# Rotary test fixture station

**Who needs it, and why**
Small electronics lines turn flat parts over by hand before a test from below. Parts get scratched and never sit twice in the same place. We want a table-top station that turns the part over and presents it face down. We expect to build 20 a year.

**What it must do**
- Take work of 120 × 140 mm, up to 1 kg, with one flat side. Hold it by that side only; its edges and other face stay free.
- Turn it 180° in 2 s or less.
- Keep the loading and test positions at least 300 mm apart, centre to centre.
- Leave 300 mm of free height under the work for the test head.
- Bring the work back to within 0.2 mm each time.
- Stay seated when the test head pushes up with 50 N anywhere on the work.

**Limits**
- 1,150 × 800 mm of table and 850 mm of height, movement included.
- 80 kg.
- Clean, dry, indoor air.

**What it connects to**
- The line's table: six M8 screws from below, at 450 mm pitch along and 380 mm across; two 8 mm pins 900 mm apart on the centre line, one of them relieved.
- A separate control cabinet: 220 V with 200 W for the turning axis, 24 V, and air at 5 bar through 6 mm tube. It has room for a few more devices.
- All supplies end in one place, and no electrical plug fits a wrong socket.

**Safety and upkeep**
- The line's cell guards the station. An emergency stop must leave the turning axis held and every other movement without force.
- The work must not fall at an emergency stop, in a power cut or when the air fails.
- Both end positions can be set on site with hand tools.

---

## Turning like a page

The work could turn about its own middle, which needs little room, but it would then be loaded and tested in one place. The brief wants 300 mm between the two. So the work lies on a plate hinged at one end, like a page. With the nest's centre 177.5 mm from the axis, the positions are 355 mm apart.

The axis stands 347 mm above the base. Turned over, the nest's bed hangs 350 mm above the base, less the work's thickness. The plate's corner sweeps a radius of 372 mm, so the swing tops out at 739 mm.

## Holding one flat side

Clamps would cover the edges or the free face. Vacuum needs only the flat side. The nest has 546 holes of 2 mm at 5 mm pitch, a field of 102 × 127 mm that the work covers completely. At 0.6 bar they hold 546 × 3.14 mm² × 0.06 N/mm² = 103 N, against 10 N of weight. With the plate upright only friction carries the work: taken as 0.2, it gives 21 N.

Each hole narrows to a 0.5 mm throttle, so an uncovered hole leaks little. With a row of 26 open I expect 0.2 bar to remain, which still gives 33 N. That is to be tested. Upright it would carry only 7 N, so the vacuum switch must be set to bar the turn at that level.

A hose looped across the hinge would flex at every turn. Instead the vacuum enters the shaft through a swivel, runs along an 11.8 mm duct and leaves by an elbow between the plate's lugs. One tube stands still and the other turns with the plate.

## Torque for the flip

Plate, nest and striker weigh about 4.1 kg and ask 7.3 N m when level; 1 kg of work adds 1.7 N m. That makes 9 N m. The inertia of plate and work is about 0.22 kg m². A flip in 1.5 s needs 5.6 rad/s², or 1.2 N m more, and peaks at 240°/s.

A 200 W servo gives 0.637 N m, so it needs a reducer. At 20:1 and 90% efficiency it would give 11.5 N m, hardly more than the 10.2 N m needed. At 40:1 it gives 22.9 N m rated and 69 N m peak, and still reaches 450°/s. The drive is limited to 35 N m, and to 15 N m near the stops. Without power the motor's brake has to hold the axis; that takes 9 N m / 40 = 0.23 N m, and its rating must be confirmed before release.

The coupling is rated at 60 N m and 120 N m peak. The weakest section in line is the gearbox's 16 mm shaft: counted only as the 13 mm core under its keyway, it sees 81 MPa at 35 N m. Three sealed 6005 bearings carry the shaft: two fixed at the near end, and one at the drive end that can slide.

Motor and gearbox stand in line with the shaft. A belt would make the station narrower, but in line it is 712 mm wide and fits the 800 mm allowed.

## Why the motor doesn't hold the test position

Five arcminutes of gearbox play is 0.35 mm at the work's far edge, more than the 0.2 mm allowed. So the plate lands on two stop bolts, 359 mm from the axis and 190 mm apart.

Its own weight puts only 10 N on each stop. A 50 N push at the work's far corner takes about 29 N off the nearer one and would lift the plate, so it needs a lock.

A cylinder pressing straight down would let go when its air is dumped. I use an air slide that runs a roller over the plate's tip. The roller climbs an 11° ramp on a steel striker and stops on a flat, which gives no force back along the slide. The lock therefore holds without air. Two 20 mm bores give 314 N at 5 bar.

The roller's polyurethane tyres are squeezed by 0.5 mm and should press with about 90 N. Together with the plate's weight, each stop then carries about 55 N, less what the damper's return spring pushes up. The roller's lift and the stops' load both end in the same bridge, so the gantry's legs feel little of the lock.

## Frame

The base is a 1000 × 500 × 20 mm plate of aluminium 6061. It weighs 27 kg; steel would weigh 78 kg and use up almost the whole mass limit. The gantry is bolted together from 6061 plate, with a cross web under the bridge to keep the legs square.

The stand carries both bearing seats. Two bolted uprights would leave their alignment to the joints, so it is one piece of S235 steel, with the seats honed in line. Its web has a window that leaves two strips of 69 × 22 mm, which see about 3 MPa at 35 N m.

## Making twenty a year

Twenty sets don't repay patterns or moulds. Most pieces are milled from plate, with square outlines and holes reached from few sides. Spacers, covers, roller hub and pin are turned. The stand is flame-cut before milling. The shaft is turned, then its journals and body are ground between the same centres, because the locking bushes need an h8 shaft. The connector panel, the sensor plate and the fork's shims are laser-cut.

Most joints that set a position have two dowels, pressed into one piece. The other piece has a hole and a slot, so their spacing needn't match exactly. In dry indoor air, anodising and black oxide are enough.

## Leads, air and a safe stop

Everything ends at one panel on the base. The five electrical sockets differ in size, coding or number of poles. The two air inlets are quick-coupling plugs of different profiles, DN 5 for the slide and DN 7.2 for the ejector: swapped, they would starve the ejector at a stop and the work would fall. The matching self-closing sockets, not in the model yet, are to go with the station, for the cabinet's 6 mm tubes. Those tubes are alike, so once the sockets are on, the slide's air is dumped with the plate face up: the bare nest must still suck.

On the gantry, plugs would make eight alike. So the valve's leads are moulded in, and they and the switches' leads are wired through glands into a closed terminal box. A switch then takes longer to change. Only the slide's switch lead flexes, over 30 mm.

The slide's valve vents both sides when its coils are off, so a stop leaves the slide without force. The ejector sucks when its valves are dead, and its air comes from ahead of the dump valve. A 10 l receiver in the cabinet should feed it for 20 s if the air fails. The slide draws on the same receiver, through the dump valve; fed by the line alone, a slide left out would have to be pushed back by hand before the plate could turn. Its stroke back takes about 0.1 l of free air, and the receiver gives 20 l while it falls from 5 to 3 bar.

A battery supply in the cabinet feeds drive, controller and stop circuit; without it the work would fall if air and power failed together with the plate over. At the drive's limit of 35 N m the motor takes 1.8 A in each of three phases, at 220 V about 700 VA, and the 24 V side takes about 50 VA, so 1 kVA is enough. If the air or the mains fails, the controller draws the slide back in 0.7 s and turns the plate back in 3 s. When the air fails, it also shuts the dump valve once the slide is back, or after 1 s, so that a torn slide tube can't empty the receiver.

## Assembly and setting

1. Stand and rest post are fixed to the base.
2. Two spacers go into the stand's ears and the finished plate between them. The shaft is pushed through, and the bearings follow.
3. The shaft is turned until its port faces the plate's back, and the locking bushes are tightened.
4. The drive is built on its bracket and pushed on as a unit.
5. Legs, web, bridge and slide follow, then panel and leads.

Stops and dampers are threaded and locked with nuts, so both ends can be set with spanners.

At the test end the stops also set the tyres' squeeze, which alone would leave about 0.2 mm each way. So a 1 mm shim lies between slide plate and roller fork, under four screws. With one loose shim of 0.2 mm and two of 0.4 mm, still to be added to the parts, the pack can be anything from 0 to 2 mm in steps of 0.2 mm. The roller then follows the stops by 1 mm each way, or 0.16°, and the squeeze stays within 0.1 mm.

## Check against the brief

- **1 kg, 180° in 2 s:** met by calculation; 1.5 s needs 10.2 N m of 22.9 N m.
- **Work held by its flat side only:** met; the 102 × 127 mm field lies inside the 120 × 140 mm work.
- **Positions 300 mm apart:** met, 355 mm.
- **300 mm under the work:** met for work up to 50 mm thick; 350 mm less the work's thickness.
- **Return within 0.2 mm:** to be tested.
- **50 N upward:** to be tested. At the far corner 29 N stands against 55 N, less the damper's return spring; at 0.3 mm of squeeze little is left, so the shims must keep it at 0.4 mm or more, and the spring's force must be had from its maker.
- **Room:** met; 1010 mm over the cable ties, 712 mm wide, 739 mm high in the swing.
- **80 kg:** met; the estimate is 62 kg, and a sum by sizes comes nearer 70 kg.
- **Table and supplies:** met; the base has six M8 threads at 450 × 380 mm and two 8 mm holes 900 mm apart, and the flip needs at most 10.2 N m × 4.2 rad/s = 43 W at the shaft, of 200 W; no electrical plug fits a wrong socket, and the two air couplings can't be swapped once their sockets are on the right tubes.
- **Emergency stop:** provided for by brake and valve; to be tested.
- **Work stays held:** open for a stop during which the air fails; otherwise met by calculation, if the cabinet has room for receiver and battery supply; to be tested. A stop is covered while there is air. If air or power fails, or both, slide and plate return by themselves in about 4 s of the receiver's 20 s. An emergency stop bars that return: if the air fails then, the work falls once the receiver is empty, so it must be taken off by hand while there is still air. This stays open: the buyer must be asked how long a stop may last, and the receiver sized to suit.
- **Setting by hand tools:** met; at the test end by 1 mm each way, once the loose shims are added.

The lock is sensitive to its setting: I expect about 45 N at 0.3 mm of squeeze and 150 N at 0.7 mm. The motor also reaches 212 mm past the base's edge, where it can be knocked; it needs a guard, which the model lacks.

Next:

1. Measure the cabinet's free room for the receiver and the battery supply; release waits for it, because without them the work could fall.
2. Cut air and mains, singly and together, with 1 kg on the turned plate; release also waits for this.
3. Measure the lock's force and the return on the first station.

design.py (build123d, millimetres) builds the pieces and their assembly, and ends with product, the parts list, where each made piece names the folder of its shop programs. Its other words: bodies: what moves as one, the first standing still; joins: how the copies of a body hold; joints: a tree, each at 0 in the pose drawn; stops: copies that meet at the end of a range; couples: gears, screws, belts and cables; followers: pushed along until they touch; cables: drawn only; order: each copy with the way it comes from, and how far; show: about six seconds of the product at work; bends: pressed aside as the other moves; carries: the load of its use; yearly: how many are made in a year; spec: the ratings, loads, sizes and flows of such a product; drives: what moves each axis; tools: tool points with their payload; unit: two parts of one bought reducer or screw. Part 1 of 4:

FILE: design.py
"""Rotary test fixture station: a servo turns a vacuum nest over onto a gantry, where an air slide locks it down.

x runs from the flip axis toward the rest post, y along the shaft toward the motor, z up from the bench.
"""
import math
from collections import namedtuple

from build123d import *


UP, DOWN, RIGHT, LEFT, FAR, NEAR = (0, 0, 1), (0, 0, -1), (1, 0, 0), (-1, 0, 0), (0, 1, 0), (0, -1, 0)
BOTH = (-1, 1)
RISING, SUNK = (Align.CENTER, Align.CENTER, Align.MIN), (Align.CENTER, Align.CENTER, Align.MAX)

# ---------------------------------------------------------------- standard sizes
Thread = namedtuple("Thread", "pitch clearance head counterbore counterbore_depth key")  # ISO 4762, ISO 273
METRIC = {4: Thread(0.7, 4.5, 7, 8, 4.4, 3), 5: Thread(0.8, 5.5, 8.5, 9.5, 5.4, 4),
          6: Thread(1, 6.6, 10, 11, 6.5, 5), 8: Thread(1.25, 9, 13, 15, 8.6, 6)}
COUNTERSINK = 2.24  # ISO 10642, times the thread
PORT_D, PORT_PITCH, PORT_LENGTH = 9.728, 0.907, 6  # G1/8
SWIVEL_D, SWIVEL_PITCH, SWIVEL_LENGTH = 13.157, 1.337, 8  # G1/4
RUN_OUT = 2  # pitches of core hole under a blind thread
REAM_STOCK, REAM_RUN_OUT = 0.2, 0.5  # a reamed hole's drill is so much smaller, and goes so much deeper
LEAD_IN, DOWEL_LEAD_IN, CORNER = 0.5, 0.3, 2
PRESS = 0.02  # a dowel's hole is reamed so much under size in the piece that keeps it, and H7 in the other
DOWEL_D, DOWEL_L, DOWEL_DEPTH = 6, 16, 8.5  # ISO 2338 m6
SMALL_DOWEL_D, SMALL_DOWEL_L, SMALL_DOWEL_DEPTH = 5, 12, 6.5
SLOT_PLAY, SLOT_TRAVEL = 0.03, 2  # a slot takes up the spacing of two dowels: it is so much wider than its dowel, and so much longer than wide
BEARING_BORE, BEARING_D, BEARING_W, BEARING_RACE_D = 25, 47, 12, 32  # 6005
BALL_D, BALL_CIRCLE = 6, 36.5
Plug = namedtuple("Plug", "thread d length")  # IEC 61076-2, keyed, pitch 1; length: out of its socket
M8_PLUG, M12_PLUG, NIPPLE = Plug(8, 10, 26), Plug(12, 14.5, 40), 6
ALU_TAP, SMALL_TAP = 14, 12  # depth of blind threads: M6, and M4 or M5
CLAMP_PITCH, CLAMP_T, CLAMP_GRIP, CLAMP_TAP, ELBOW_REACH, ELBOW_H = 18, 12, 0.2, 10, 14, 13  # cable clamps and elbows

Holes = namedtuple("Holes", "kind d face points depth through pitch", defaults=(True, None))


def tapped(d, face, points, depth, through=False, pitch=None):
    return Holes("tapped", d, face, points, depth, through, pitch or METRIC[d].pitch)


def reamed(d, face, points, depth, through=False):
    return Holes("reamed", d, face, points, depth, through)


def located(d, face, points, depth):
    """For two dowels: a hole H7 at the first point, and at the second a slot that points at the first"""
    return Holes("located", d, face, points, depth, False)


def counterbored(d, face, points, depth):
    return Holes("counterbored", d, face, points, depth)


def countersunk(d, face, points, depth):
    return Holes("countersunk", d, face, points, depth)


def drilled(d, face, points, depth):
    return Holes("drilled", d, face, points, depth)


def at_z(z, points, dx=0, dy=0):
    return [(x + dx, y + dy, z) for x, y in points]


def grid(xs, ys):
    return [(x, y) for x in xs for y in ys]


def pair(pitch, middle=0):
    return (middle - pitch / 2, middle + pitch / 2)


def circle_of(count, d, start=0):
    angles = [math.radians(start + 360 * k / count) for k in range(count)]
    return [(d / 2 * math.cos(a), d / 2 * math.sin(a)) for a in angles]


# ---------------------------------------------------------------- main sizes
BASE_L, BASE_W, BASE_T, BASE_R = 1000, 500, 20, 20
BASE_X = -57  # middle of the base
AXIS_H = 347  # flip axis above the base
AXIS_Z = BASE_T + AXIS_H
FLIP_RANGE, SLIDE_STROKE = 180, 30  # from stop to stop

# ---------------------------------------------------------------- stand; origin on the base, under the axis
STAND_W, STAND_D, STAND_WEB, STAND_FOOT = 288, 72, 22, 20
STAND_H = AXIS_H + 35
HEAD_Z, HEAD_SLOPE = 229, 26
STAND_FILLET = 8  # one ball cutter reaches both roots
EAR_W, EAR_CHAMFER, GAP_Z, GAP_R = 34, 15, 286, 6
WINDOW_W, WINDOW_H, WINDOW_Z, WINDOW_R = 150, 170, 120, 10
CAP_D, CAP_L, CAP_CIRCLE, COVER_T = 70, 30, 58, 6
SHIM_BORE, SHIM_T = 40, 0.5  # passes over the locknut; picked from 0.2 to 1 so that the cap just nips the bearings
CAP_SPIGOT, CAP_ROOM_D, CAP_WALL, COVER_SPIGOT, COVER_BORE, SPIGOT_D = 3.5, 42, 3, 3, 21, BEARING_D - 0.04
CAP_SLOT, CAP_TURN = 11, 45  # the swivel's arm lies in this slot, which points down and back
FIXED_Y = -STAND_W / 2 + CAP_SPIGOT + SHIM_T  # outer face of the fixed pair of bearings
CIRCLIP_Y = FIXED_Y + 2 * BEARING_W
FLOATING_Y = -CIRCLIP_Y  # inner face of the floating bearing
BORE_GROOVE_D, BORE_GROOVE_W, BORE_CLIP_T = 49.5, 1.85, 1.75  # DIN 472 for a bore of 47
STAND_BOLTS = grid(pair(20, -14.5), (-130, 0, 130))
STAND_DOWELS, STAND_DOWEL_D, STAND_DOWEL_L = grid((25,), pair(220)), 8, 20
STAND_DOWEL_DEPTH = STAND_DOWEL_L / 2 + 0.5
BRACKET_BOLTS, BRACKET_DOWELS = grid(pair(36), pair(18, -86)), grid(pair(58), (-86,))  # x, and z from the axis
EJECTOR_Y, EJECTOR_Z, EJECTOR_PITCH, EJECTOR_T = 65, 270, 40, 15  # on the head's back
STAND_CLAMP, LINE_CLAMP = (25, STAND_W / 2, 140), (-STAND_D / 2, -60, EJECTOR_Z - CLAMP_PITCH / 2)
STAND_HOLES = [
    drilled(METRIC[8].clearance, DOWN, at_z(0, STAND_BOLTS), STAND_FOOT),
    located(STAND_DOWEL_D, DOWN, at_z(0, STAND_DOWELS), STAND_DOWEL_DEPTH),
    tapped(4, NEAR, [(x, -STAND_W / 2, AXIS_H + z) for x, z in circle_of(4, CAP_CIRCLE)], SMALL_TAP),
    tapped(4, FAR, [(x, STAND_W / 2, AXIS_H + z) for x, z in circle_of(4, CAP_CIRCLE)] + [STAND_CLAMP], SMALL_TAP),
    tapped(6, FAR, [(x, STAND_W / 2, AXIS_H + z) for x, z in BRACKET_BOLTS], ALU_TAP),
    located(DOWEL_D, FAR, [(x, STAND_W / 2, AXIS_H + z) for x, z in BRACKET_DOWELS], DOWEL_DEPTH),
    tapped(4, LEFT, [(-STAND_D / 2, y, EJECTOR_Z) for y in pair(EJECTOR_PITCH, EJECTOR_Y)] + [LINE_CLAMP], SMALL_TAP)]
CAP_BOLTS = counterbored(4, UP, at_z(CAP_L, circle_of(4, CAP_CIRCLE, -CAP_TURN)), CAP_L)
COVER_BOLTS = countersunk(4, UP, at_z(COVER_T, circle_of(4, CAP_CIRCLE)), COVER_T)

# ---------------------------------------------------------------- shaft; its z is the station's y
SHAFT_D, STUB_D, SHAFT_START, STUB_Y, SHAFT_END, SHAFT_CHAMFER = 30, 20, -149, 142, 198, 1
JOURNAL_D, CENTRE_D = BEARING_BORE + 0.01, 4  # k6, ground between 60 degree centres together with the body, which is h8 for the locking bushes
NUT_PITCH, NUT_D, NUT_T = 1.5, 38, 7  # locknut M25 x 1.5
RELIEF_D, RELIEF_W, RELIEF_Y = 22.6, 2.5, FIXED_Y - 1.5
SHAFT_GROOVE_D, SHAFT_GROOVE_W, SHAFT_CLIP_T = 23.9, 1.3, 1.2  # DIN 471 for a shaft of 25
SHAFT_GROOVE_Y = FLOATING_Y + BEARING_W
Key = namedtuple("Key", "w length depth y")  # DIN 6885 A
SHAFT_KEY, GEARBOX_KEY = Key(6, 20, 3.5, 186), Key(5, 25, 3, 215.5)
# The vacuum crosses the joint inside the shaft: in by a swivel on its end, out by an elbow on a flat between the lugs
DUCT_D, DUCT_L, DUCT_MOUTH, DUCT_TAP, FLAT_R, FLAT_L, FLAT_Y = 11.8, 115, 14.5, 11, 13, 16, -40
SWIVEL_H, SWIVEL_ARM_Z, SWIVEL_REACH = 21, 15.5, 30
CAP_SLOT_Z = SWIVEL_ARM_Z - SHAFT_START - STAND_W / 2
SWIVEL_HOLE = tapped(SWIVEL_D, DOWN, [(0, 0, SHAFT_START)], DUCT_TAP, through=True, pitch=SWIVEL_PITCH)
SHAFT_PORT = tapped(PORT_D, FAR, [(0, FLAT_R, FLAT_Y)], 10, through=True, pitch=PORT_PITCH)
BUSH_D, BUSH_L, BUSH_PROUD, BUSH_SCREWS, BUSH_GRIP = 55, 32, 2, 10, 0.04  # locking bush 30 x 55, drawn tightened
# The bushes' screws get half the catalogue's torque, from a ratchet key between the lugs: 250 N m a bush, and 110 MPa in the lug's wall

# ---------------------------------------------------------------- drive; the bracket's origin is on the axis, at the stand's far face
COUPLING_D, COUPLING_L, COUPLING_Y = 56, 44, 178
BRACKET_L, UPRIGHT_T, UPRIGHT_TOP, UPRIGHT_CHAMFER = 101, 10, 30, 10
SHELF_Z, SHELF_T, FLANGE_Z, GUSSET, GUSSET_W = -42, 12, -105, 15, 8
GUSSET_ROOT, GUSSET_BLEND = 8.5, 6.5  # left by the cutters between and beside the gussets
GEARBOX_Y = STAND_W / 2 + BRACKET_L
FRAME = 60  # gearbox and motor
GEARBOX_ROUND, GEARBOX_FLANGE, GEARBOX_PILOT, GEARBOX_CIRCLE, OUTPUT_D, OUTPUT_L = 90, 30, 40, 52, 16, 43
OUTPUT_PILOT_L, COLLAR_D, COLLAR_L, PILOT_L, FLANGE_R = 8, 26, 12, 3, 3
MOTOR_Y = GEARBOX_Y + GEARBOX_ROUND + GEARBOX_FLANGE
MOTOR_L, MOTOR_FLANGE, MOTOR_CAP, MOTOR_PILOT, MOTOR_CIRCLE, MOTOR_SHAFT_D, MOTOR_SHAFT_L = 87, 6, 5, 50, 70, 14, 30
ENCODER_COVER_D, ENCODER_COVER_END_D, ENCODER_COVER_L = 44, 30, 10  # 97 in all
MOTOR_RATED, MOTOR_PEAK, MOTOR_RPM, EFFICIENCY = 0.637, 1.91, 3000, 0.9
POWER_PLUG, ENCODER_PLUG = (-37, 13, 45), (-37, 4, 72)  # in the motor's coordinates
Stage = namedtuple("Stage", "module sun planet z")  # z: its gears' front face, from the output face
FAST_STAGE, SLOW_STAGE = Stage(0.6, 12, 36, 65), Stage(0.7, 18, 27, 39)  # 8:1 and 5:1
GEAR_W, CARRIER_D, CARRIER_T, PLANET_PIN_D, GEAR_PLAY = 14, 46, 8, 6, 0.1
BRACKET_CLAMP = (-STAND_D / 2, 41, SHELF_Z - SHELF_T / 2)
BRACKET_SCREWS = counterbored(6, FAR, [(x, SHELF_T, z) for x, z in BRACKET_BOLTS], SHELF_T)
GEARBOX_SCREWS = drilled(METRIC[5].clearance, FAR, [(x, BRACKET_L, z) for x, z in circle_of(4, GEARBOX_CIRCLE, 45)], UPRIGHT_T)
BRACKET_HOLES = [BRACKET_SCREWS, GEARBOX_SCREWS, tapped(4, LEFT, [BRACKET_CLAMP], SMALL_TAP),
                 reamed(DOWEL_D - PRESS, FAR, [(x, SHELF_T, z) for x, z in BRACKET_DOWELS], SHELF_T, through=True)]

# ---------------------------------------------------------------- flip plate; origin on the axis
PLATE_W, PLATE_T, PLATE_TIP = 210, 20, 370
LUG, LUG_W, LUG_CHAMFER, LUG_BACK_CHAMFER, LUG_FILLET = 70, 40, 15, 10, 6
PLATE_BACK = -LUG / 2
PLATE_FACE = PLATE_BACK + PLATE_T
NOTCH_X, NOTCH_R = 49, 6.5
LIGHTENING_D = 45
LIGHTENING = grid((85, 270), (-60, 0, 60)) + grid((325,), pair(120))
STRIKER_L, STRIKER_W, STRIKER_T, STRIKER_R, STRIKER_PLAY = 55, 35, 10, 7, 0.2
STRIKER_RAMP, STRIKER_RAMP_L = 1.5, 8  # the roller climbs it at 11 degrees
# A spacer on each side, between lug and bearing, sets the plate along the shaft before its bushes are locked
SPACER_L, SPACER_BORE, SPACER_D, SPACER_BODY_L = FLOATING_Y - PLATE_W / 2 - 0.1, SHAFT_D + 0.05, BEARING_D - 0.5, 8.5
SPACER_FLANGE_D, SPACER_FLANGE_T = 60, 2
STRIKER_BOLTS, STRIKER_DOWEL = grid(pair(18, 335), pair(20)), (355, 0)
NEST_X, NEST_L, NEST_W, NEST_T, NEST_FLANGE_T, NEST_BED = 177.5, 138, 150, 12, 10, 110
NEST_BOLTS, NEST_DOWELS = grid(pair(125), (-60, -20, 20, 60)), grid(pair(125), (0,))
SUCTION_D, SUCTION_PITCH, SUCTION_COLUMNS, SUCTION_ROWS = 2, 5, 21, 26
SUCTION_DEPTH, THROTTLE_D = 7.5, 0.5  # an open hole leaks 2 l/min at most; with a whole row open, the work is still held with 30 N
CHAMBER_L, CHAMBER_W, CHAMBER_DEPTH, CHAMBER_R = 105, 130, 3, 3.5
SEAL_L, SEAL_W, SEAL_R, SEAL_CORD, SEAL_GROOVE_W, SEAL_GROOVE_DEPTH = 111.5, 136.5, 7, 2, 2.6, 1.5  # in the plate's face
VACUUM_PORT = (150, -56, PLATE_BACK)
TUBE_CLAMP = (VACUUM_PORT[0] - 30, VACUUM_PORT[1] + CLAMP_PITCH / 2, PLATE_BACK)
STRIKER_SCREWS = counterbored(5, UP, at_z(PLATE_FACE, STRIKER_BOLTS), PLATE_T - STRIKER_T)
PLATE_HOLES = [
    STRIKER_SCREWS,
    reamed(DOWEL_D - PRESS, UP, at_z(PLATE_FACE, [STRIKER_DOWEL]), PLATE_T - STRIKER_T, through=True),
    tapped(4, UP, at_z(PLATE_FACE, NEST_BOLTS, NEST_X), SMALL_TAP),
    reamed(SMALL_DOWEL_D - PRESS, UP, at_z(PLATE_FACE, NEST_DOWELS, NEST_X), SMALL_DOWEL_DEPTH),
    tapped(4, DOWN, [TUBE_CLAMP], CLAMP_TAP),
    tapped(PORT_D, DOWN, [VACUUM_PORT], PLATE_T, through=True, pitch=PORT_PITCH)]
STRIKER_HOLES = [tapped(5, UP, at_z(STRIKER_T, STRIKER_BOLTS, -PLATE_TIP), STRIKER_T, through=True),
                 reamed(DOWEL_D, UP, at_z(STRIKER_T, [STRIKER_DOWEL], -PLATE_TIP), SMALL_DOWEL_DEPTH)]
NEST_SCREWS = counterbored(4, UP, at_z(NEST_FLANGE_T, NEST_BOLTS), NEST_FLANGE_T)
NEST_HOLES = [NEST_SCREWS, located(SMALL_DOWEL_D, DOWN, at_z(0, NEST_DOWELS), SMALL_DOWEL_DEPTH)]

# ---------------------------------------------------------------- dampers and stop switches
PLUG_D, DAMPER_PITCH, SWITCH_PITCH = 14, 1.5, 1  # M14 x 1.5 and M14 x 1
DAMPER_L, DAMPER_TAIL, DAMPER_HEAD_D, DAMPER_HEAD_L, DAMPER_ROD_D = 62, 4, 12, 11, 4
DAMPER_STROKE, DAMPER_RESERVE = 15, 1  # the solid stops meet before a damper bottoms
SWITCH_L, SWITCH_NOSE, SWITCH_THREAD_END, SWITCH_TRAVEL = 52, 6, 27, 3
SWITCH_LEAD, SWITCH_GROMMET = 39, 9
LOCK_NUT_AF, LOCK_NUT_T = 17, 4

# ---------------------------------------------------------------- gantry; x from its back edge, z from each piece's underside
GANTRY_X, GANTRY_W = -533, 332
FOOT, FOOT_T = 80, 15
LEG_T, LEG_WAIST, LEG_H, LEG_HEEL, LEG_SHOULDER, LEG_FILLET, LEG_CHAMFER = 16, 60, 338, 41, 43, 8, 5
BRIDGE_D, BRIDGE_T, BRIDGE_CHAMFER = 120, 20, 10
WEB_H, WEB_L = 82, GANTRY_W - 2 * LEG_T
LEG_Z = BASE_T + FOOT_T
BRIDGE_Z = LEG_Z + LEG_H
FOOT_Y, LEG_Y = (GANTRY_W - FOOT) / 2, (GANTRY_W - LEG_T) / 2
FOOT_BOLTS, FOOT_DOWELS = grid(pair(60), pair(40, -10)), grid((0,), pair(40, -10))
LEG_BOLTS = (10, 40, 70)  # in the bridge; the same under the feet
LEG_DOWELS, LEG_TOP_DOWEL = grid(pair(36, FOOT / 2), (0,)), (25, 0)
WEB_SIDE_BOLTS, WEB_TOP_BOLTS = (24, 49, 74), (-130, -60, 60, 130)  # under the bridge; along it
ARM_X, ARM_Y, ARM_L, ARM_W, ARM_T, ARM_TIP, ARM_TIP_T, ARM_CHAMFER = 69, 95, 119, 36, 20, 26, 6, 10
ARM_BOLTS, STOP_X = grid((10, 40), pair(20)), 105  # from an arm's back end
DAMPER_ARM_L, DAMPER_ARM_W, DAMPER_ARM_T, DAMPER_ARM_TIP, DAMPER_ARM_TIP_T = 120, 40, 25, 35, 13
RISER_L, RISER_W, RISER_T = 100, 104, 15
RISER_BOLTS, RISER_DOWELS = grid(pair(83, RISER_L / 2), pair(87)), grid((RISER_L / 2,), pair(87))
SLIDE_BOLTS, SLIDE_DOWELS = grid((34, 70), (0,)), grid((16, 88), (0,))
VALVE_Y, VALVE_Z, VALVE_PITCH, VALVE_T = 58, 52, 36, 18  # on the web's back
BOX_Y, BOX_Z, BOX_PITCH, BOX_T, BOX_PORTS = -60, 12, 104, 28, (-40, -24, -8, 8, 24, 40)
WEB_EYES, WEB_EYE_D, WEB_EYE_Z = (BOX_Y + BOX_PORTS[0], BOX_Y + BOX_PORTS[1]), 12, 70
LEG_CLAMP = (30, LEG_T / 2, 150)
FOOT_SCREWS = counterbored(6, UP, at_z(FOOT_T, FOOT_BOLTS), FOOT_T)
FOOT_LEG_SCREWS = counterbored(6, DOWN, [(x - FOOT / 2, LEG_Y - FOOT_Y, 0) for x in LEG_BOLTS], FOOT_T)
FOOT_HOLES = [FOOT_SCREWS, FOOT_LEG_SCREWS, located(DOWEL_D, DOWN, at_z(0, FOOT_DOWELS), DOWEL_DEPTH),
              located(DOWEL_D, UP, at_z(FOOT_T, LEG_DOWELS, -FOOT / 2, LEG_Y - FOOT_Y), DOWEL_DEPTH)]
LEG_WEB_SCREWS = {side: counterbored(6, (0, side, 0), [(LEG_T / 2, side * LEG_T / 2, LEG_H - z) for z in WEB_SIDE_BOLTS], LEG_T) for side in BOTH}
LEG_END_HOLES = [tapped(6, DOWN, [(x, 0, 0) for x in LEG_BOLTS], ALU_TAP), tapped(6, UP, [(x, 0, LEG_H) for x in LEG_BOLTS], ALU_TAP),
                 reamed(DOWEL_D - PRESS, DOWN, at_z(0, LEG_DOWELS), DOWEL_DEPTH), reamed(DOWEL_D - PRESS, UP, at_z(LEG_H, [LEG_TOP_DOWEL]), DOWEL_DEPTH)]
NEAR_LEG_HOLES = [LEG_WEB_SCREWS[-1], *LEG_END_HOLES]
FAR_LEG_HOLES = [LEG_WEB_SCREWS[1], *LEG_END_HOLES, tapped(4, FAR, [LEG_CLAMP], CLAMP_TAP)]
WEB_HOLES = [
    *[tapped(6, (0, side, 0), [(LEG_T / 2, side * WEB_L / 2, WEB_H - z) for z in WEB_SIDE_BOLTS], ALU_TAP) for side in BOTH],
    tapped(6, UP, [(LEG_T / 2, y, WEB_H) for y in WEB_TOP_BOLTS], ALU_TAP),
    tapped(4, LEFT, [(0, y, VALVE_Z) for y in pair(VALVE_PITCH, VALVE_Y)] + [(0, y, BOX_Z) for y in pair(BOX_PITCH, BOX_Y)], LEG_T, through=True),
    drilled(WEB_EYE_D, LEFT, [(0, y, WEB_EYE_Z) for y in WEB_EYES], LEG_T)]
BRIDGE_SCREWS = counterbored(6, UP, at_z(BRIDGE_T, grid(LEG_BOLTS, pair(2 * LEG_Y)) + grid((LEG_T / 2,), WEB_TOP_BOLTS)), BRIDGE_T)
ARM_SCREWS = counterbored(6, UP, [p for side in BOTH for p in at_z(BRIDGE_T, ARM_BOLTS, ARM_X, side * ARM_Y)], BRIDGE_T)
BRIDGE_HOLES = [BRIDGE_SCREWS, ARM_SCREWS,
                tapped(6, UP, at_z(BRIDGE_T, RISER_BOLTS) + at_z(BRIDGE_T, ARM_BOLTS, ARM_X), BRIDGE_T, through=True),
                located(DOWEL_D, UP, at_z(BRIDGE_T, RISER_DOWELS), DOWEL_DEPTH),
                located(DOWEL_D, DOWN, at_z(0, grid(LEG_TOP_DOWEL[:1], pair(2 * LEG_Y))), DOWEL_DEPTH)]
ARM_HOLES = [tapped(6, DOWN, at_z(0, ARM_BOLTS), ARM_T, through=True),
             tapped(PLUG_D, DOWN, [(STOP_X, 0, ARM_T - ARM_TIP_T)], ARM_TIP_T, through=True, pitch=SWITCH_PITCH)]
DAMPER_ARM_SCREWS = counterbored(6, DOWN, at_z(0, ARM_BOLTS), DAMPER_ARM_T)
DAMPER_ARM_HOLES = [DAMPER_ARM_SCREWS, tapped(PLUG_D, UP, [(STOP_X, 0, DAMPER_ARM_TIP_T)], DAMPER_ARM_TIP_T, through=True, pitch=DAMPER_PITCH)]
RISER_SCREWS = counterbored(6, UP, at_z(RISER_T, RISER_BOLTS), RISER_T)
SLIDE_SCREWS = counterbored(6, DOWN, at_z(0, SLIDE_BOLTS), RISER_T)
RISER_HOLES = [RISER_SCREWS, SLIDE_SCREWS, reamed(DOWEL_D - PRESS, DOWN, at_z(0, RISER_DOWELS), DOWEL_DEPTH),
               reamed(DOWEL_D - PRESS, UP, at_z(RISER_T, SLIDE_DOWELS), DOWEL_DEPTH)]

# ---------------------------------------------------------------- lock slide; x from the gantry's back edge, z from the riser's top
SLIDE_Z = BRIDGE_Z + BRIDGE_T + RISER_T
BODY_X, BODY_L, BODY_W, BODY_H, SLIDE_H = 6, 92, 74, 28, 46
TABLE_X, TABLE_W, TABLE_T, END_PLATE_X, END_PLATE_T, SEAM = 7, 56, 17, 99, 14, 0.5
BORE_D, BORE_PITCH, BORE_Z, BORE_START, BORE_END, ROD_D, PISTON_X, PISTON_L = 20, 34, 14.5, 12, 84, 10, 30, 10
BUMPER_D, BUMPER_T = 16, 2  # the slide's own bumpers end its stroke both ways
RAIL_W, RAIL_H, RUNNING_PLAY, AIR_BAR = 16, 10, 0.05, 5
AIR_PORTS, AIR_WAY_D = (23, 79), 3  # on the far side
SLIDE_PLATE_X, SLIDE_PLATE_L, SLIDE_PLATE_W, SLIDE_PLATE_T = 29, 129, 50, 12
TABLE_BOLTS, TABLE_DOWELS = grid(pair(48, 33), pair(30)), grid(pair(48, 33), (0,))  # from the slide plate's back end
FORK_L, FORK_FLANGE_T, FORK_H, FORK_W, FORK_SLOT, FORK_SLOPE, FORK_NOSE = 43, 12, 48, 30, 16.4, 20, 4
FORK_SHIM_T = 1  # picked from 0 to 2, in steps of 0.2, so that the roller follows the gantry's stops
FORK_BOLTS = grid(pair(30, -22), pair(36))  # from the front end
ROLLER_D, ROLLER_W, ROLLER_X, TYRE_W, TYRE_GAP = 26, 16, -10, 7, 1  # x and z from the fork's top front edge
TYRE_BORE, HUB_D, HUB_COLLAR_D = 18, 18.4, 20  # the tyres are stretched on to the hub
ROLLER_SQUEEZE = 0.5  # the tyres give so much on the striker, and press the plate on its stops with 90 N (45 N at 0.3, 150 N at 0.7)
ROLLER_Z = AXIS_Z - PLATE_BACK - ROLLER_SQUEEZE + ROLLER_D / 2 - SLIDE_Z - SLIDE_H + FORK_SHIM_T
PIN_HEAD_D, PIN_HEAD_T = 16, 4
PIN_BORE, PIN_D, PIN_L = 10, 9.96, 34  # a running fit
E_CLIP_GROOVE_D, E_CLIP_GROOVE_W, E_CLIP_Z = 8, 1.3, FORK_W + 0.1  # DIN 6799 size 8
HOLDER_X, HOLDER_L, HOLDER_T, HOLDER_H, HOLDER_BOSS, HOLDER_BOSS_T, HOLDER_CHAMFER = 45, 22, 9, 36, 20, 10, 4
HOLDER_Z, HOLDER_ROOT = SLIDE_H - TABLE_T, 3.5
HOLDER_BOLTS, HOLDER_BOLT_Z = pair(11, -HOLDER_L / 2), 7
HOLDER_EYE = (-HOLDER_T - HOLDER_BOSS / 2, HOLDER_H - HOLDER_BOSS / 2)  # y, z
STOP_POST_X, STOP_POST_T, STOP_POST_W, STOP_POST_H, STOP_POST_Z, STOP_POST_BOLTS = 86, 12, 21, 65, 2, (6, 20)
SWITCH_GAP = 1  # left between the post and the switch's face when the slide is out: only the plunger meets the post
TABLE_SCREWS = counterbored(5, UP, at_z(SLIDE_PLATE_T, TABLE_BOLTS), SLIDE_PLATE_T)
FORK_SCREWS = counterbored(5, UP, at_z(SLIDE_PLATE_T, FORK_BOLTS, SLIDE_PLATE_L), SLIDE_PLATE_T)
SLIDE_PLATE_HOLES = [TABLE_SCREWS, FORK_SCREWS, reamed(SMALL_DOWEL_D - PRESS, UP, at_z(SLIDE_PLATE_T, TABLE_DOWELS), SLIDE_PLATE_T, through=True)]
FORK_HOLES = [tapped(5, UP, at_z(0, FORK_BOLTS), FORK_FLANGE_T, through=True),
              reamed(PIN_BORE, NEAR, [(ROLLER_X, -FORK_W / 2, ROLLER_Z)], FORK_W, through=True)]
HOLDER_SCREWS = counterbored(4, NEAR, [(x, -HOLDER_T, HOLDER_BOLT_Z) for x in HOLDER_BOLTS], HOLDER_T)
HOLDER_HOLES = [HOLDER_SCREWS, tapped(PLUG_D, RIGHT, [(0, *HOLDER_EYE)], HOLDER_BOSS_T, through=True, pitch=SWITCH_PITCH)]
STOP_POST_SCREWS = counterbored(5, NEAR, [(STOP_POST_T / 2, -STOP_POST_W, z) for z in STOP_POST_BOLTS], STOP_POST_W)

# ---------------------------------------------------------------- rest post; origin at the foot of its back face, midway across
POST_X, POST_Y, POST_W, POST_T, POST_H = 356, 60, 50, 15, 281
RIB_L, RIB_T, RIB_H, RIB_TOP, RIB_TOE = 50, 12, 200, 20, 40
POST_Z = BASE_T + FOOT_T
POST_TOP = POST_Z + POST_H
POST_FOOT_BOLTS, POST_FOOT_DOWELS = grid(pair(30, 39), pair(34)), grid((39,), pair(34))
POST_BOLTS, RIB_BOLTS, RIB_BACK_BOLTS = grid((POST_T / 2,), pair(30)), (14, 36), (55, 165)
REST_BOLTS = grid(pair(25, -2.5), (-6, -24))  # y, and z from the top
REST_T, REST_H, REST_LIP, REST_ARM_L, REST_ARM_W, REST_ARM_T, REST_CHAMFER = 14, 31, 6, 48, 26, 10, 5
REST_DAMPER = (STRIKER_DOWEL[0] - POST_X, -POST_Y)
REST_STOP, REST_STOP_L, REST_STOP_TAP = (-7, -POST_W / 2), 25, 21  # a bolt under the plate, to be set a degree each way
SENSOR_PLATE_L, SENSOR_PLATE_H, SENSOR_PLATE_T, SENSOR_Z, SENSOR_BOLTS = 30, 41, 3, 242, (6, 24)
SENSOR_W, SENSOR_H, SENSOR_T, SENSOR_EAR_T, SENSOR_RIB = 30, 50, 8, 3, 10
SENSOR_HEAD_L, SENSOR_HEAD_H, LENS_D, LENS = 20, 12, 5, (6, 13)  # its head reaches under the plate's corner
SENSOR_SET = 6  # the slots in its ear let it be set so much lower, with the rest stop
POST_FOOT_SCREWS = counterbored(6, UP, at_z(FOOT_T, POST_FOOT_BOLTS), FOOT_T)
POST_SCREWS = counterbored(6, DOWN, at_z(0, POST_BOLTS) + [(POST_T + x, 0, 0) for x in RIB_BOLTS], FOOT_T)
POST_FOOT_HOLES = [POST_FOOT_SCREWS, POST_SCREWS, located(DOWEL_D, DOWN, at_z(0, POST_FOOT_DOWELS), DOWEL_DEPTH)]
RIB_SCREWS = counterbored(6, LEFT, [(0, 0, z) for z in RIB_BACK_BOLTS], POST_T)
POST_CLAMP = (0, 6, 110)
POST_HOLES = [RIB_SCREWS, tapped(6, DOWN, at_z(0, POST_BOLTS), ALU_TAP), tapped(4, LEFT, [POST_CLAMP], CLAMP_TAP),
              tapped(5, LEFT, [(0, y, POST_H + z) for y, z in REST_BOLTS], POST_T, through=True),
              tapped(4, FAR, [(POST_T / 2, POST_W / 2, SENSOR_Z + z) for z in SENSOR_BOLTS], SMALL_TAP)]
RIB_HOLES = [tapped(6, DOWN, [(x, 0, 0) for x in RIB_BOLTS], ALU_TAP), tapped(6, LEFT, [(0, 0, z) for z in RIB_BACK_BOLTS], ALU_TAP)]
REST_SCREWS = counterbored(5, LEFT, [(-REST_T, y, z) for y, z in REST_BOLTS], REST_T)
REST_HOLES = [REST_SCREWS, tapped(PLUG_D, UP, at_z(0, [REST_DAMPER]), REST_ARM_T, through=True, pitch=DAMPER_PITCH),
              tapped(6, UP, at_z(0, [REST_STOP]), REST_STOP_TAP)]

# ---------------------------------------------------------------- connector panel and cable ways
PANEL_X, PANEL_Y, PANEL_W, PANEL_H, PANEL_FOOT, PANEL_T, PANEL_BEND = -135, 236, 160, 82, 30, 3, 3
PANEL_BOLTS, PANEL_ROWS, PANEL_PITCH = grid(pair(140), (-21,)), (36, 64), 28
EARTH, TERMINAL_T, TERMINAL_L, TERMINAL_D = (56, -20), 0.8, 14, 3.6  # the earth screw bonds panel and base, on masked metal
POWER_THREAD, SIGNAL_THREAD, UNION_THREAD, SOCKET_PLAY, SOCKET_BACK, SOCKET_ENTRY = 20, 16, 14, 0.3, 18, 8
SOCKET_FLAT = 1.2  # off one side of a socket's thread and of its hole, so that it can't turn
CODINGS = {"gantry": (0, 1.5), "encoder": (45, 2.5), "ejector": (180, 2), "rest sensor": (90, 1.5)}  # angle and width of each signal socket's key
SOCKETS = {"gantry": (-PANEL_PITCH, PANEL_ROWS[0], SIGNAL_THREAD), "valve air": (0, PANEL_ROWS[0], UNION_THREAD),
           "rest sensor": (PANEL_PITCH, PANEL_ROWS[0], SIGNAL_THREAD), "ejector": (-1.5 * PANEL_PITCH, PANEL_ROWS[1], SIGNAL_THREAD),
           "ejector air": (-0.5 * PANEL_PITCH, PANEL_ROWS[1], UNION_THREAD), "encoder": (0.5 * PANEL_PITCH, PANEL_ROWS[1], SIGNAL_THREAD),
           "power": (1.5 * PANEL_PITCH, PANEL_ROWS[1], POWER_THREAD)}
TIE_L, TIE_W, TIE_T, TIE_LOOP_Y, TIE_BAND_W, TIE_BAND_T, TIE_Z = 18, 14, 3, 10, 4, 1, 7.5  # cable ties on the base
BACK_TIE, TOP_TIE = (BASE_X - BASE_L / 2, 216, TIE_Z), (260, 165, BASE_T)
GANTRY_TIES, SENSOR_TIES = (at_z(TIE_Z, grid(xs, (BASE_W / 2,))) for xs in ((-400, -300), (100, -15)))  # on its far edge


def on_base(z, points, dx=0, dy=0):
    return at_z(z, points, dx - BASE_X, dy)


def on_feet(points):
    """A pattern of the far gantry foot, and the same under the near one."""
    return [(GANTRY_X + FOOT / 2 + side * x, side * (FOOT_Y + y)) for side in BOTH for x, y in points]


BENCH_BOLTS, BENCH_TAP, BENCH_DOWELS = grid((-450, 0, 450), pair(380)), 12, grid(pair(900), (0,))  # they fix the base to the line's table from below
BASE_DOWELS = reamed(DOWEL_D - PRESS, UP, on_base(BASE_T, on_feet(FOOT_DOWELS)) + on_base(BASE_T, POST_FOOT_DOWELS, POST_X, POST_Y), DOWEL_DEPTH)
BASE_STAND_DOWELS = reamed(STAND_DOWEL_D - PRESS, UP, on_base(BASE_T, STAND_DOWELS), STAND_DOWEL_DEPTH)
BASE_HOLES = [BASE_DOWELS, BASE_STAND_DOWELS,
              tapped(6, UP, on_base(BASE_T, on_feet(FOOT_BOLTS)) + on_base(BASE_T, POST_FOOT_BOLTS, POST_X, POST_Y), ALU_TAP),
              tapped(5, UP, on_base(BASE_T, PANEL_BOLTS, PANEL_X, PANEL_Y), SMALL_TAP),
              tapped(4, UP, on_base(BASE_T, [EARTH], PANEL_X, PANEL_Y) + on_base(BASE_T, [TOP_TIE[:2]]), SMALL_TAP),
              tapped(8, DOWN, at_z(0, BENCH_BOLTS), BENCH_TAP), reamed(STAND_DOWEL_D, DOWN, at_z(0, BENCH_DOWELS), STAND_DOWEL_DEPTH)]
BASE_JIG_HOLES = [tapped(8, UP, on_base(BASE_T, STAND_BOLTS), BASE_T, through=True),
                  *[tapped(4, face, [(x - BASE_X, y, z) for x, y, z in ties], CLAMP_TAP) for face, ties in ((LEFT, [BACK_TIE]), (FAR, GANTRY_TIES + SENSOR_TIES))]]


# ================================================================ features
def profile(plane, corners):
    """A sketch on plane through corners (u, v), or (u, v, radius) where one is rounded."""
    with BuildSketch(plane) as sketch:
        Polygon(*[c[:2] for c in corners], align=None)
        for u, v, radius in (c for c in corners if len(c) == 3):
            fillet(sketch.vertices().sort_by_distance((u, v, 0))[0], radius)
    return sketch.sketch


def turn(corners, mode=Mode.ADD):
    """Revolves the half section through corners (diameter, z) about z."""
    revolve(profile(Plane.XZ, [(d / 2, z) for d, z in corners]), Axis.Z, mode=mode)


def block(xs, ys, zs, mode=Mode.ADD):
    with Locations((min(xs), min(ys), min(zs))):
        Box(*[abs(b - a) for a, b in (xs, ys, zs)], align=Align.MIN, mode=mode)


def rod(d, start, way, length, mode=Mode.ADD):
    with Locations(Plane(start, z_dir=way)):
        Cylinder(d / 2, length, align=RISING, mode=mode)


def hexagon(af, z, height, mode=Mode.ADD):
    with BuildSketch(Plane.XY.offset(z)) as sketch:
        RegularPolygon(af / 2, 6, major_radius=False, rotation=30)
    extrude(sketch.sketch, height, mode=mode)


def lead_in(d, mouths, size=LEAD_IN):
    """Chamfers the mouths (point, outward direction) of a bore."""
    with Locations(*[Plane(point, z_dir=face) for point, face in mouths]):
        Cone(d / 2 - size, d / 2 + size, 2 * size, align=SUNK, mode=Mode.SUBTRACT)


def dowel_slot(holes):
    """The slot of a locating pair, with its lead-in."""
    first, second = map(Vector, holes.points)
    mouth = Plane(second, x_dir=first - second, z_dir=holes.face)
    for wider, depth, taper in ((0, holes.depth, 0), (2 * DOWEL_LEAD_IN, DOWEL_LEAD_IN, 45)):
        with BuildSketch(mouth) as slot:
            SlotCenterToCenter(SLOT_TRAVEL, holes.d + SLOT_PLAY + wider)
        extrude(slot.sketch, depth, dir=-mouth.z_dir, taper=taper, mode=Mode.SUBTRACT)


def drill(*groups):
    for holes in groups:
        if holes.kind == "located":
            dowel_slot(holes)
            holes = reamed(holes.d, holes.face, holes.points[:1], holes.depth)
        with Locations(*[Plane(point, z_dir=holes.face) for point in holes.points]):
            screwed = holes.kind in ("counterbored", "countersunk")
            Cylinder((METRIC[holes.d].clearance if screwed else holes.d) / 2, holes.depth, align=SUNK, mode=Mode.SUBTRACT)
            if holes.kind == "counterbored":
                Cylinder(METRIC[holes.d].counterbore / 2, METRIC[holes.d].counterbore_depth, align=SUNK, mode=Mode.SUBTRACT)
            if holes.kind == "countersunk":
                Cone(holes.d / 2, COUNTERSINK * holes.d / 2, (COUNTERSINK - 1) * holes.d / 2, align=SUNK, mode=Mode.SUBTRACT)
            if holes.kind == "tapped" and not holes.through:
                Cylinder((holes.d - holes.pitch) / 2, holes.depth + RUN_OUT * holes.pitch, align=SUNK, mode=Mode.SUBTRACT)
            if holes.kind == "reamed" and not holes.through:
                Cylinder((holes.d - REAM_STOCK) / 2, holes.depth + REAM_RUN_OUT, align=SUNK, mode=Mode.SUBTRACT)
        if holes.kind == "reamed":
            lead_in(holes.d, [(point, holes.face) for point in holes.points], DOWEL_LEAD_IN)


def flat_bar(length, width, thickness, holes, front=CORNER, back=CORNER):
    """A plate from x = 0, with chamfered corners and its holes."""
    with BuildPart() as bar:
        with BuildSketch() as plan:
            Rectangle(length, width, align=(Align.MIN, Align.CENTER))
            chamfer(plan.vertices().group_by(Axis.X)[-1], front)
            chamfer(plan.vertices().group_by(Axis.X)[0], back)
        extrude(amount=thickness)
        drill(*holes)
    return bar.part


def keyway(key, shaft_d, z):
    with BuildSketch(Plane((shaft_d / 2 - key.depth, 0, z), x_dir=UP, z_dir=RIGHT)) as slot:
        SlotOverall(key.length, key.w)
    extrude(slot.sketch, key.w, mode=Mode.SUBTRACT)


# ================================================================ made pieces
def make_base():
    with BuildPart() as base:
        with BuildSketch():
            RectangleRounded(BASE_L, BASE_W, BASE_R)
        extrude(amount=BASE_T)
        drill(*BASE_HOLES, *BASE_JIG_HOLES)
    return base.part


def make_stand():
    half, web = STAND_D / 2, STAND_D / 2 - STAND_WEB
    gap = STAND_W / 2 - EAR_W
    with BuildPart() as stand:
        side = profile(Plane.XZ, [
            (-half, 0), (half, 0), (half, STAND_H - EAR_CHAMFER), (half - EAR_CHAMFER, STAND_H), (EAR_CHAMFER - half, STAND_H),
            (-half, STAND_H - EAR_CHAMFER), (-half, HEAD_Z + HEAD_SLOPE), (HEAD_SLOPE - half, HEAD_Z),
            (web, HEAD_Z, STAND_FILLET), (web, STAND_FOOT, STAND_FILLET), (-half, STAND_FOOT)])
        extrude(side, STAND_W / 2, both=True)
        extrude(profile(Plane.YZ, [(-gap, GAP_Z, GAP_R), (gap, GAP_Z, GAP_R), (gap, STAND_H), (-gap, STAND_H)]), half, both=True, mode=Mode.SUBTRACT)
        with BuildSketch(Plane.YZ):
            with Locations((0, WINDOW_Z)):
                RectangleRounded(WINDOW_W, WINDOW_H, WINDOW_R)
        extrude(amount=half, mode=Mode.SUBTRACT)
        # Bearing seats 47 H7, honed in line, and the circlip's groove
        rod(BEARING_D, (0, -STAND_W / 2, AXIS_H), FAR, STAND_W, Mode.SUBTRACT)
        rod(BORE_GROOVE_D, (0, CIRCLIP_Y, AXIS_H), FAR, BORE_GROOVE_W, Mode.SUBTRACT)
        lead_in(BEARING_D, [((0, s * STAND_W / 2, AXIS_H), (0, s, 0)) for s in BOTH])
        drill(*STAND_HOLES)
    return stand.part


def shaft_outline(stock=0, body_stock=0):
    """(diameter, z) along the shaft, from the threaded end; stock is left on the journals, and body_stock between them."""
    c, journal = SHAFT_CHAMFER, JOURNAL_D + stock
    body, run = SHAFT_D + body_stock, (c + body_stock) / 2
    return [(BEARING_BORE - 2 * c, SHAFT_START), (BEARING_BORE, SHAFT_START + c), (BEARING_BORE, RELIEF_Y),
            (journal, RELIEF_Y + RELIEF_W), (journal, CIRCLIP_Y), (SHAFT_D - c, CIRCLIP_Y), (body, CIRCLIP_Y + run),
            (body, FLOATING_Y - run), (SHAFT_D - c, FLOATING_Y), (journal, FLOATING_Y), (journal, STUB_Y - c - stock / 2), (JOURNAL_D - 2 * c, STUB_Y),
            (STUB_D, STUB_Y), (STUB_D, SHAFT_END - c), (STUB_D - 2 * c, SHAFT_END)]


def make_shaft():
    with BuildPart() as shaft:
        centre = CENTRE_D / 2 / math.tan(math.radians(30))
        turn([(0, SHAFT_START + centre * DUCT_MOUTH / CENTRE_D), (DUCT_MOUTH, SHAFT_START), *shaft_outline(), (CENTRE_D, SHAFT_END), (0, SHAFT_END - centre)])
        for d, z, width in ((RELIEF_D, RELIEF_Y, RELIEF_W), (SHAFT_GROOVE_D, SHAFT_GROOVE_Y, SHAFT_GROOVE_W)):
            turn([(d, z), (SHAFT_D, z), (SHAFT_D, z + width), (d, z + width)], Mode.SUBTRACT)
        keyway(SHAFT_KEY, STUB_D, SHAFT_KEY.y)
        rod(DUCT_D, (0, 0, SHAFT_START), UP, DUCT_L, Mode.SUBTRACT)
        block(pair(SHAFT_D), (FLAT_R, SHAFT_D), pair(FLAT_L, FLAT_Y), Mode.SUBTRACT)
        drill(SWIVEL_HOLE, SHAFT_PORT)
    return shaft.part


def make_lug_spacer():
    """Its flange lies on the lug and its nose on the bearing's inner ring; its body centres it in the ear until the shaft is in"""
    with BuildPart() as spacer:
        turn([(SPACER_BORE, 0), (SPACER_FLANGE_D, 0), (SPACER_FLANGE_D, SPACER_FLANGE_T), (SPACER_D, SPACER_FLANGE_T), (SPACER_D, SPACER_BODY_L - LEAD_IN),
              (SPACER_D - 2 * LEAD_IN, SPACER_BODY_L), (BEARING_RACE_D, SPACER_BODY_L), (BEARING_RACE_D, SPACER_L), (SPACER_BORE, SPACER_L)])
        lead_in(SPACER_BORE, [((0, 0, 0), DOWN)])
    return spacer.part


def make_end_cap():
    """Its spigot clamps the outer rings of the fixed bearings through a shim; the locknut and the swivel's stud turn inside it."""
    with BuildPart() as cap:
        turn([(CAP_ROOM_D, -CAP_SPIGOT), (SPIGOT_D - 2 * LEAD_IN, -CAP_SPIGOT), (SPIGOT_D, LEAD_IN - CAP_SPIGOT), (SPIGOT_D, 0), (CAP_D, 0),
              (CAP_D, CAP_L), (0, CAP_L), (0, CAP_L - CAP_WALL), (CAP_ROOM_D, CAP_L - CAP_WALL)])
        with BuildSketch(Plane.YZ):
            SlotCenterPoint((0, -CAP_SPIGOT), (0, CAP_SLOT_Z), CAP_SLOT)
        extrude(amount=-CAP_D, mode=Mode.SUBTRACT)
        drill(CAP_BOLTS)
    return cap.part


def make_bearing_cover():
    with BuildPart() as cover:
        turn([(CAP_ROOM_D, -COVER_SPIGOT), (SPIGOT_D - 2 * LEAD_IN, -COVER_SPIGOT), (SPIGOT_D, LEAD_IN - COVER_SPIGOT), (SPIGOT_D, 0), (CAP_D, 0),
              (CAP_D, COVER_T), (COVER_BORE, COVER_T), (COVER_BORE, 0), (CAP_ROOM_D, 0)])
        drill(COVER_BOLTS)
    return cover.part


def make_drive_bracket():
    inner, under = BRACKET_L - UPRIGHT_T, SHELF_Z - SHELF_T
    with BuildPart() as bracket:
        side = profile(Plane.YZ, [(0, FLANGE_Z), (SHELF_T, FLANGE_Z), (SHELF_T, under - GUSSET, GUSSET_BLEND), (SHELF_T + GUSSET, under, GUSSET_BLEND),
                                  (BRACKET_L, under), (BRACKET_L, UPRIGHT_TOP), (inner, UPRIGHT_TOP), (inner, SHELF_Z + GUSSET, GUSSET_BLEND),
                                  (inner - GUSSET, SHELF_Z, GUSSET_BLEND), (0, SHELF_Z)])
        extrude(side, STAND_D / 2, both=True)
        chamfer(bracket.edges().filter_by(Axis.Y).group_by(Axis.Z)[-1], UPRIGHT_CHAMFER)
        x = STAND_D / 2 - GUSSET_W
        between = profile(Plane.XY.offset(SHELF_Z), [(-x, 0), (x, 0), (x, inner, GUSSET_ROOT), (-x, inner, GUSSET_ROOT)])
        extrude(between, UPRIGHT_TOP - SHELF_Z, dir=UP, mode=Mode.SUBTRACT)
        # Seat 40 H7 for the gearbox's pilot
        rod(GEARBOX_PILOT, (0, inner, 0), FAR, UPRIGHT_T, Mode.SUBTRACT)
        lead_in(GEARBOX_PILOT, [((0, BRACKET_L, 0), FAR)])
        drill(*BRACKET_HOLES)
    return bracket.part

def make_flip_plate():
    half, gap = LUG / 2, PLATE_W / 2 - LUG_W
    with BuildPart() as plate:
        side = profile(Plane.XZ, [(-half, PLATE_BACK), (PLATE_TIP, PLATE_BACK), (PLATE_TIP, PLATE_FACE), (half, PLATE_FACE, LUG_FILLET),
                                  (half, half - LUG_CHAMFER), (half - LUG_CHAMFER, half), (LUG_BACK_CHAMFER - half, half), (-half, half - LUG_BACK_CHAMFER)])
        extrude(side, PLATE_W / 2, both=True)
        chamfer(plate.edges().filter_by(Axis.Z).group_by(Axis.X)[-1], CORNER)
        notch = profile(Plane.XY, [(-half, -gap), (NOTCH_X, -gap, NOTCH_R), (NOTCH_X, gap, NOTCH_R), (-half, gap)])
        extrude(notch, half, both=True, mode=Mode.SUBTRACT)
        with Locations(*at_z(PLATE_FACE, LIGHTENING)):
            Hole(LIGHTENING_D / 2)
        x, y = PLATE_TIP - STRIKER_L - STRIKER_PLAY, STRIKER_W / 2 + STRIKER_PLAY
        pocket = profile(Plane.XY.offset(PLATE_BACK), [(x, -y, STRIKER_R), (PLATE_TIP, -y), (PLATE_TIP, y), (x, y, STRIKER_R)])
        extrude(pocket, STRIKER_T, dir=UP, mode=Mode.SUBTRACT)
        with BuildSketch(Plane.XY.offset(PLATE_FACE)):
            with Locations((NEST_X, 0)):
                RectangleRounded(SEAL_L + SEAL_GROOVE_W, SEAL_W + SEAL_GROOVE_W, SEAL_R + SEAL_GROOVE_W / 2)
                RectangleRounded(SEAL_L - SEAL_GROOVE_W, SEAL_W - SEAL_GROOVE_W, SEAL_R - SEAL_GROOVE_W / 2, mode=Mode.SUBTRACT)
        extrude(amount=-SEAL_GROOVE_DEPTH, mode=Mode.SUBTRACT)
        # Seats 55 H7 for the locking bushes
        rod(BUSH_D, (0, -PLATE_W / 2, 0), FAR, PLATE_W, Mode.SUBTRACT)
        lead_in(BUSH_D, [((0, s * PLATE_W / 2, 0), (0, s, 0)) for s in BOTH])
        drill(*PLATE_HOLES)
    return plate.part


def make_striker():
    """Takes the rest damper when the plate is down, and the roller when it is over."""
    y = STRIKER_W / 2
    with BuildPart() as striker:
        extrude(profile(Plane.XY, [(-STRIKER_L, -y, STRIKER_R), (0, -y), (0, y), (-STRIKER_L, y, STRIKER_R)]), STRIKER_T, dir=UP)
        extrude(profile(Plane.XZ, [(-STRIKER_RAMP_L, 0), (0, 0), (0, STRIKER_RAMP)]), y, both=True, mode=Mode.SUBTRACT)
        drill(*STRIKER_HOLES)
    return striker.part


def make_nest():
    with BuildPart() as nest:
        with BuildSketch() as plan:
            Rectangle(NEST_L, NEST_W)
            chamfer(plan.vertices(), CORNER)
        extrude(amount=NEST_FLANGE_T)
        Box(NEST_BED, NEST_W, NEST_T, align=RISING)
        # Vacuum chamber
        with BuildSketch():
            RectangleRounded(CHAMBER_L, CHAMBER_W, CHAMBER_R)
        extrude(amount=CHAMBER_DEPTH, mode=Mode.SUBTRACT)
        drill(*NEST_HOLES)
        with Locations((0, 0, NEST_T)):
            with GridLocations(SUCTION_PITCH, SUCTION_PITCH, SUCTION_COLUMNS, SUCTION_ROWS):
                CounterBoreHole(THROTTLE_D / 2, SUCTION_D / 2, SUCTION_DEPTH, NEST_T)
    return nest.part


def make_gantry_foot():
    with BuildPart() as foot:
        with BuildSketch() as plan:
            Rectangle(FOOT, FOOT)
            chamfer(plan.vertices(), CORNER)
        extrude(amount=FOOT_T)
        drill(*FOOT_HOLES)
    return foot.part


def gantry_leg(holes):
    shoulder = LEG_H - LEG_SHOULDER
    with BuildPart() as leg:
        side = profile(Plane.XZ, [(0, 0), (FOOT, 0), (FOOT, LEG_HEEL - LEG_CHAMFER), (FOOT - LEG_CHAMFER, LEG_HEEL), (LEG_WAIST, LEG_HEEL, LEG_FILLET),
                                  (LEG_WAIST, shoulder, LEG_FILLET), (FOOT, shoulder), (FOOT, LEG_H), (0, LEG_H)])
        extrude(side, LEG_T / 2, both=True)
        drill(*holes)
    return leg.part


def make_near_leg():
    return gantry_leg(NEAR_LEG_HOLES)


def make_far_leg():
    return gantry_leg(FAR_LEG_HOLES)


def make_cross_web():
    """Braces the legs under the bridge's back edge, and carries the valve and the terminal box."""
    with BuildPart() as web:
        Box(LEG_T, WEB_L, WEB_H, align=(Align.MIN, Align.CENTER, Align.MIN))
        drill(*WEB_HOLES)
    return web.part


def make_bridge():
    return flat_bar(BRIDGE_D, GANTRY_W, BRIDGE_T, BRIDGE_HOLES, front=BRIDGE_CHAMFER)


def make_stop_arm():
    with BuildPart() as arm:
        add(flat_bar(ARM_L, ARM_W, ARM_T, ARM_HOLES, front=ARM_CHAMFER))
        block((ARM_L - ARM_TIP, ARM_L), pair(ARM_W), (0, ARM_T - ARM_TIP_T), Mode.SUBTRACT)
    return arm.part


def make_damper_arm():
    with BuildPart() as arm:
        add(flat_bar(DAMPER_ARM_L, DAMPER_ARM_W, DAMPER_ARM_T, DAMPER_ARM_HOLES, front=ARM_CHAMFER))
        block((DAMPER_ARM_L - DAMPER_ARM_TIP, DAMPER_ARM_L), pair(DAMPER_ARM_W), (DAMPER_ARM_TIP_T, DAMPER_ARM_T), Mode.SUBTRACT)
    return arm.part


def make_riser():
    return flat_bar(RISER_L, RISER_W, RISER_T, RISER_HOLES)


def make_slide_plate():
    return flat_bar(SLIDE_PLATE_L, SLIDE_PLATE_W, SLIDE_PLATE_T, SLIDE_PLATE_HOLES)


def make_fork_shim():
    return flat_bar(FORK_L, SLIDE_PLATE_W, FORK_SHIM_T, [drilled(METRIC[5].clearance, UP, at_z(FORK_SHIM_T, FORK_BOLTS, FORK_L), FORK_SHIM_T)])


def make_roller_fork():
    with BuildPart() as fork:
        Box(FORK_L, SLIDE_PLATE_W, FORK_FLANGE_T, align=(Align.MAX, Align.CENTER, Align.MAX))
        chamfer(fork.edges().filter_by(Axis.Z).group_by(Axis.X)[-1], CORNER)
        cheek = profile(Plane.XZ, [(-FORK_L, 0), (-FORK_L, FORK_SLOPE - FORK_H), (FORK_SLOPE - FORK_L, -FORK_H), (0, -FORK_H, FORK_NOSE), (0, 0)])
        extrude(cheek, FORK_W / 2, both=True)
        block((-FORK_L, 0), pair(FORK_SLOT), (-FORK_H, -FORK_FLANGE_T), Mode.SUBTRACT)
        drill(*FORK_HOLES)
    return fork.part


def make_roller():
    """The hub that runs on the pin; its collar parts the two tyres."""
    with BuildPart() as roller:
        Cylinder(HUB_D / 2, ROLLER_W)
        Hole(PIN_BORE / 2)
        chamfer(roller.edges().filter_by(GeomType.CIRCLE), DOWEL_LEAD_IN)
        z0, z1 = pair(TYRE_GAP)
        turn([(HUB_D, z0), (HUB_COLLAR_D, z0), (HUB_COLLAR_D, z1), (HUB_D, z1)])
    return roller.part


def make_roller_pin():
    with BuildPart() as pin:
        turn([(0, -PIN_HEAD_T), (PIN_HEAD_D - 2 * LEAD_IN, -PIN_HEAD_T), (PIN_HEAD_D, LEAD_IN - PIN_HEAD_T), (PIN_HEAD_D, 0), (PIN_D, 0),
              (PIN_D, E_CLIP_Z), (E_CLIP_GROOVE_D, E_CLIP_Z), (E_CLIP_GROOVE_D, E_CLIP_Z + E_CLIP_GROOVE_W), (PIN_D, E_CLIP_Z + E_CLIP_GROOVE_W),
              (PIN_D, PIN_L - LEAD_IN), (PIN_D - 2 * LEAD_IN, PIN_L), (0, PIN_L)])
    return pin.part


def make_stop_holder():
    """Carries the stop switch on the side of the slide's table."""
    out, low, c = -HOLDER_T - HOLDER_BOSS, HOLDER_H - HOLDER_BOSS, HOLDER_CHAMFER
    with BuildPart() as holder:
        Box(HOLDER_L, HOLDER_T, HOLDER_H, align=(Align.MAX, Align.MAX, Align.MIN))
        boss = profile(Plane.YZ, [(0, 0), (0, HOLDER_H), (out + c, HOLDER_H), (out, HOLDER_H - c), (out, low + c), (out + c, low),
                                  (-HOLDER_T, low, HOLDER_ROOT), (-HOLDER_T, 0)])
        extrude(boss, HOLDER_BOSS_T, dir=LEFT)
        drill(*HOLDER_HOLES)
    return holder.part


def make_stop_post():
    with BuildPart() as post:
        Box(STOP_POST_T, STOP_POST_W, STOP_POST_H, align=(Align.MIN, Align.MAX, Align.MIN))
        chamfer(post.edges().filter_by(Axis.X).group_by(Axis.Z)[-1].sort_by(Axis.Y)[-1], CORNER)
        drill(STOP_POST_SCREWS)
    return post.part


def make_post_foot():
    return flat_bar(POST_T + RIB_L, POST_W, FOOT_T, POST_FOOT_HOLES)


def make_rest_post():
    with BuildPart() as post:
        Box(POST_T, POST_W, POST_H, align=(Align.MIN, Align.CENTER, Align.MIN))
        drill(*POST_HOLES)
    return post.part


def make_rib():
    with BuildPart() as rib:
        extrude(profile(Plane.XZ, [(0, 0), (RIB_L, 0), (RIB_L, RIB_TOE), (RIB_TOP, RIB_H), (0, RIB_H)]), RIB_T / 2, both=True)
        drill(*RIB_HOLES)
    return rib.part
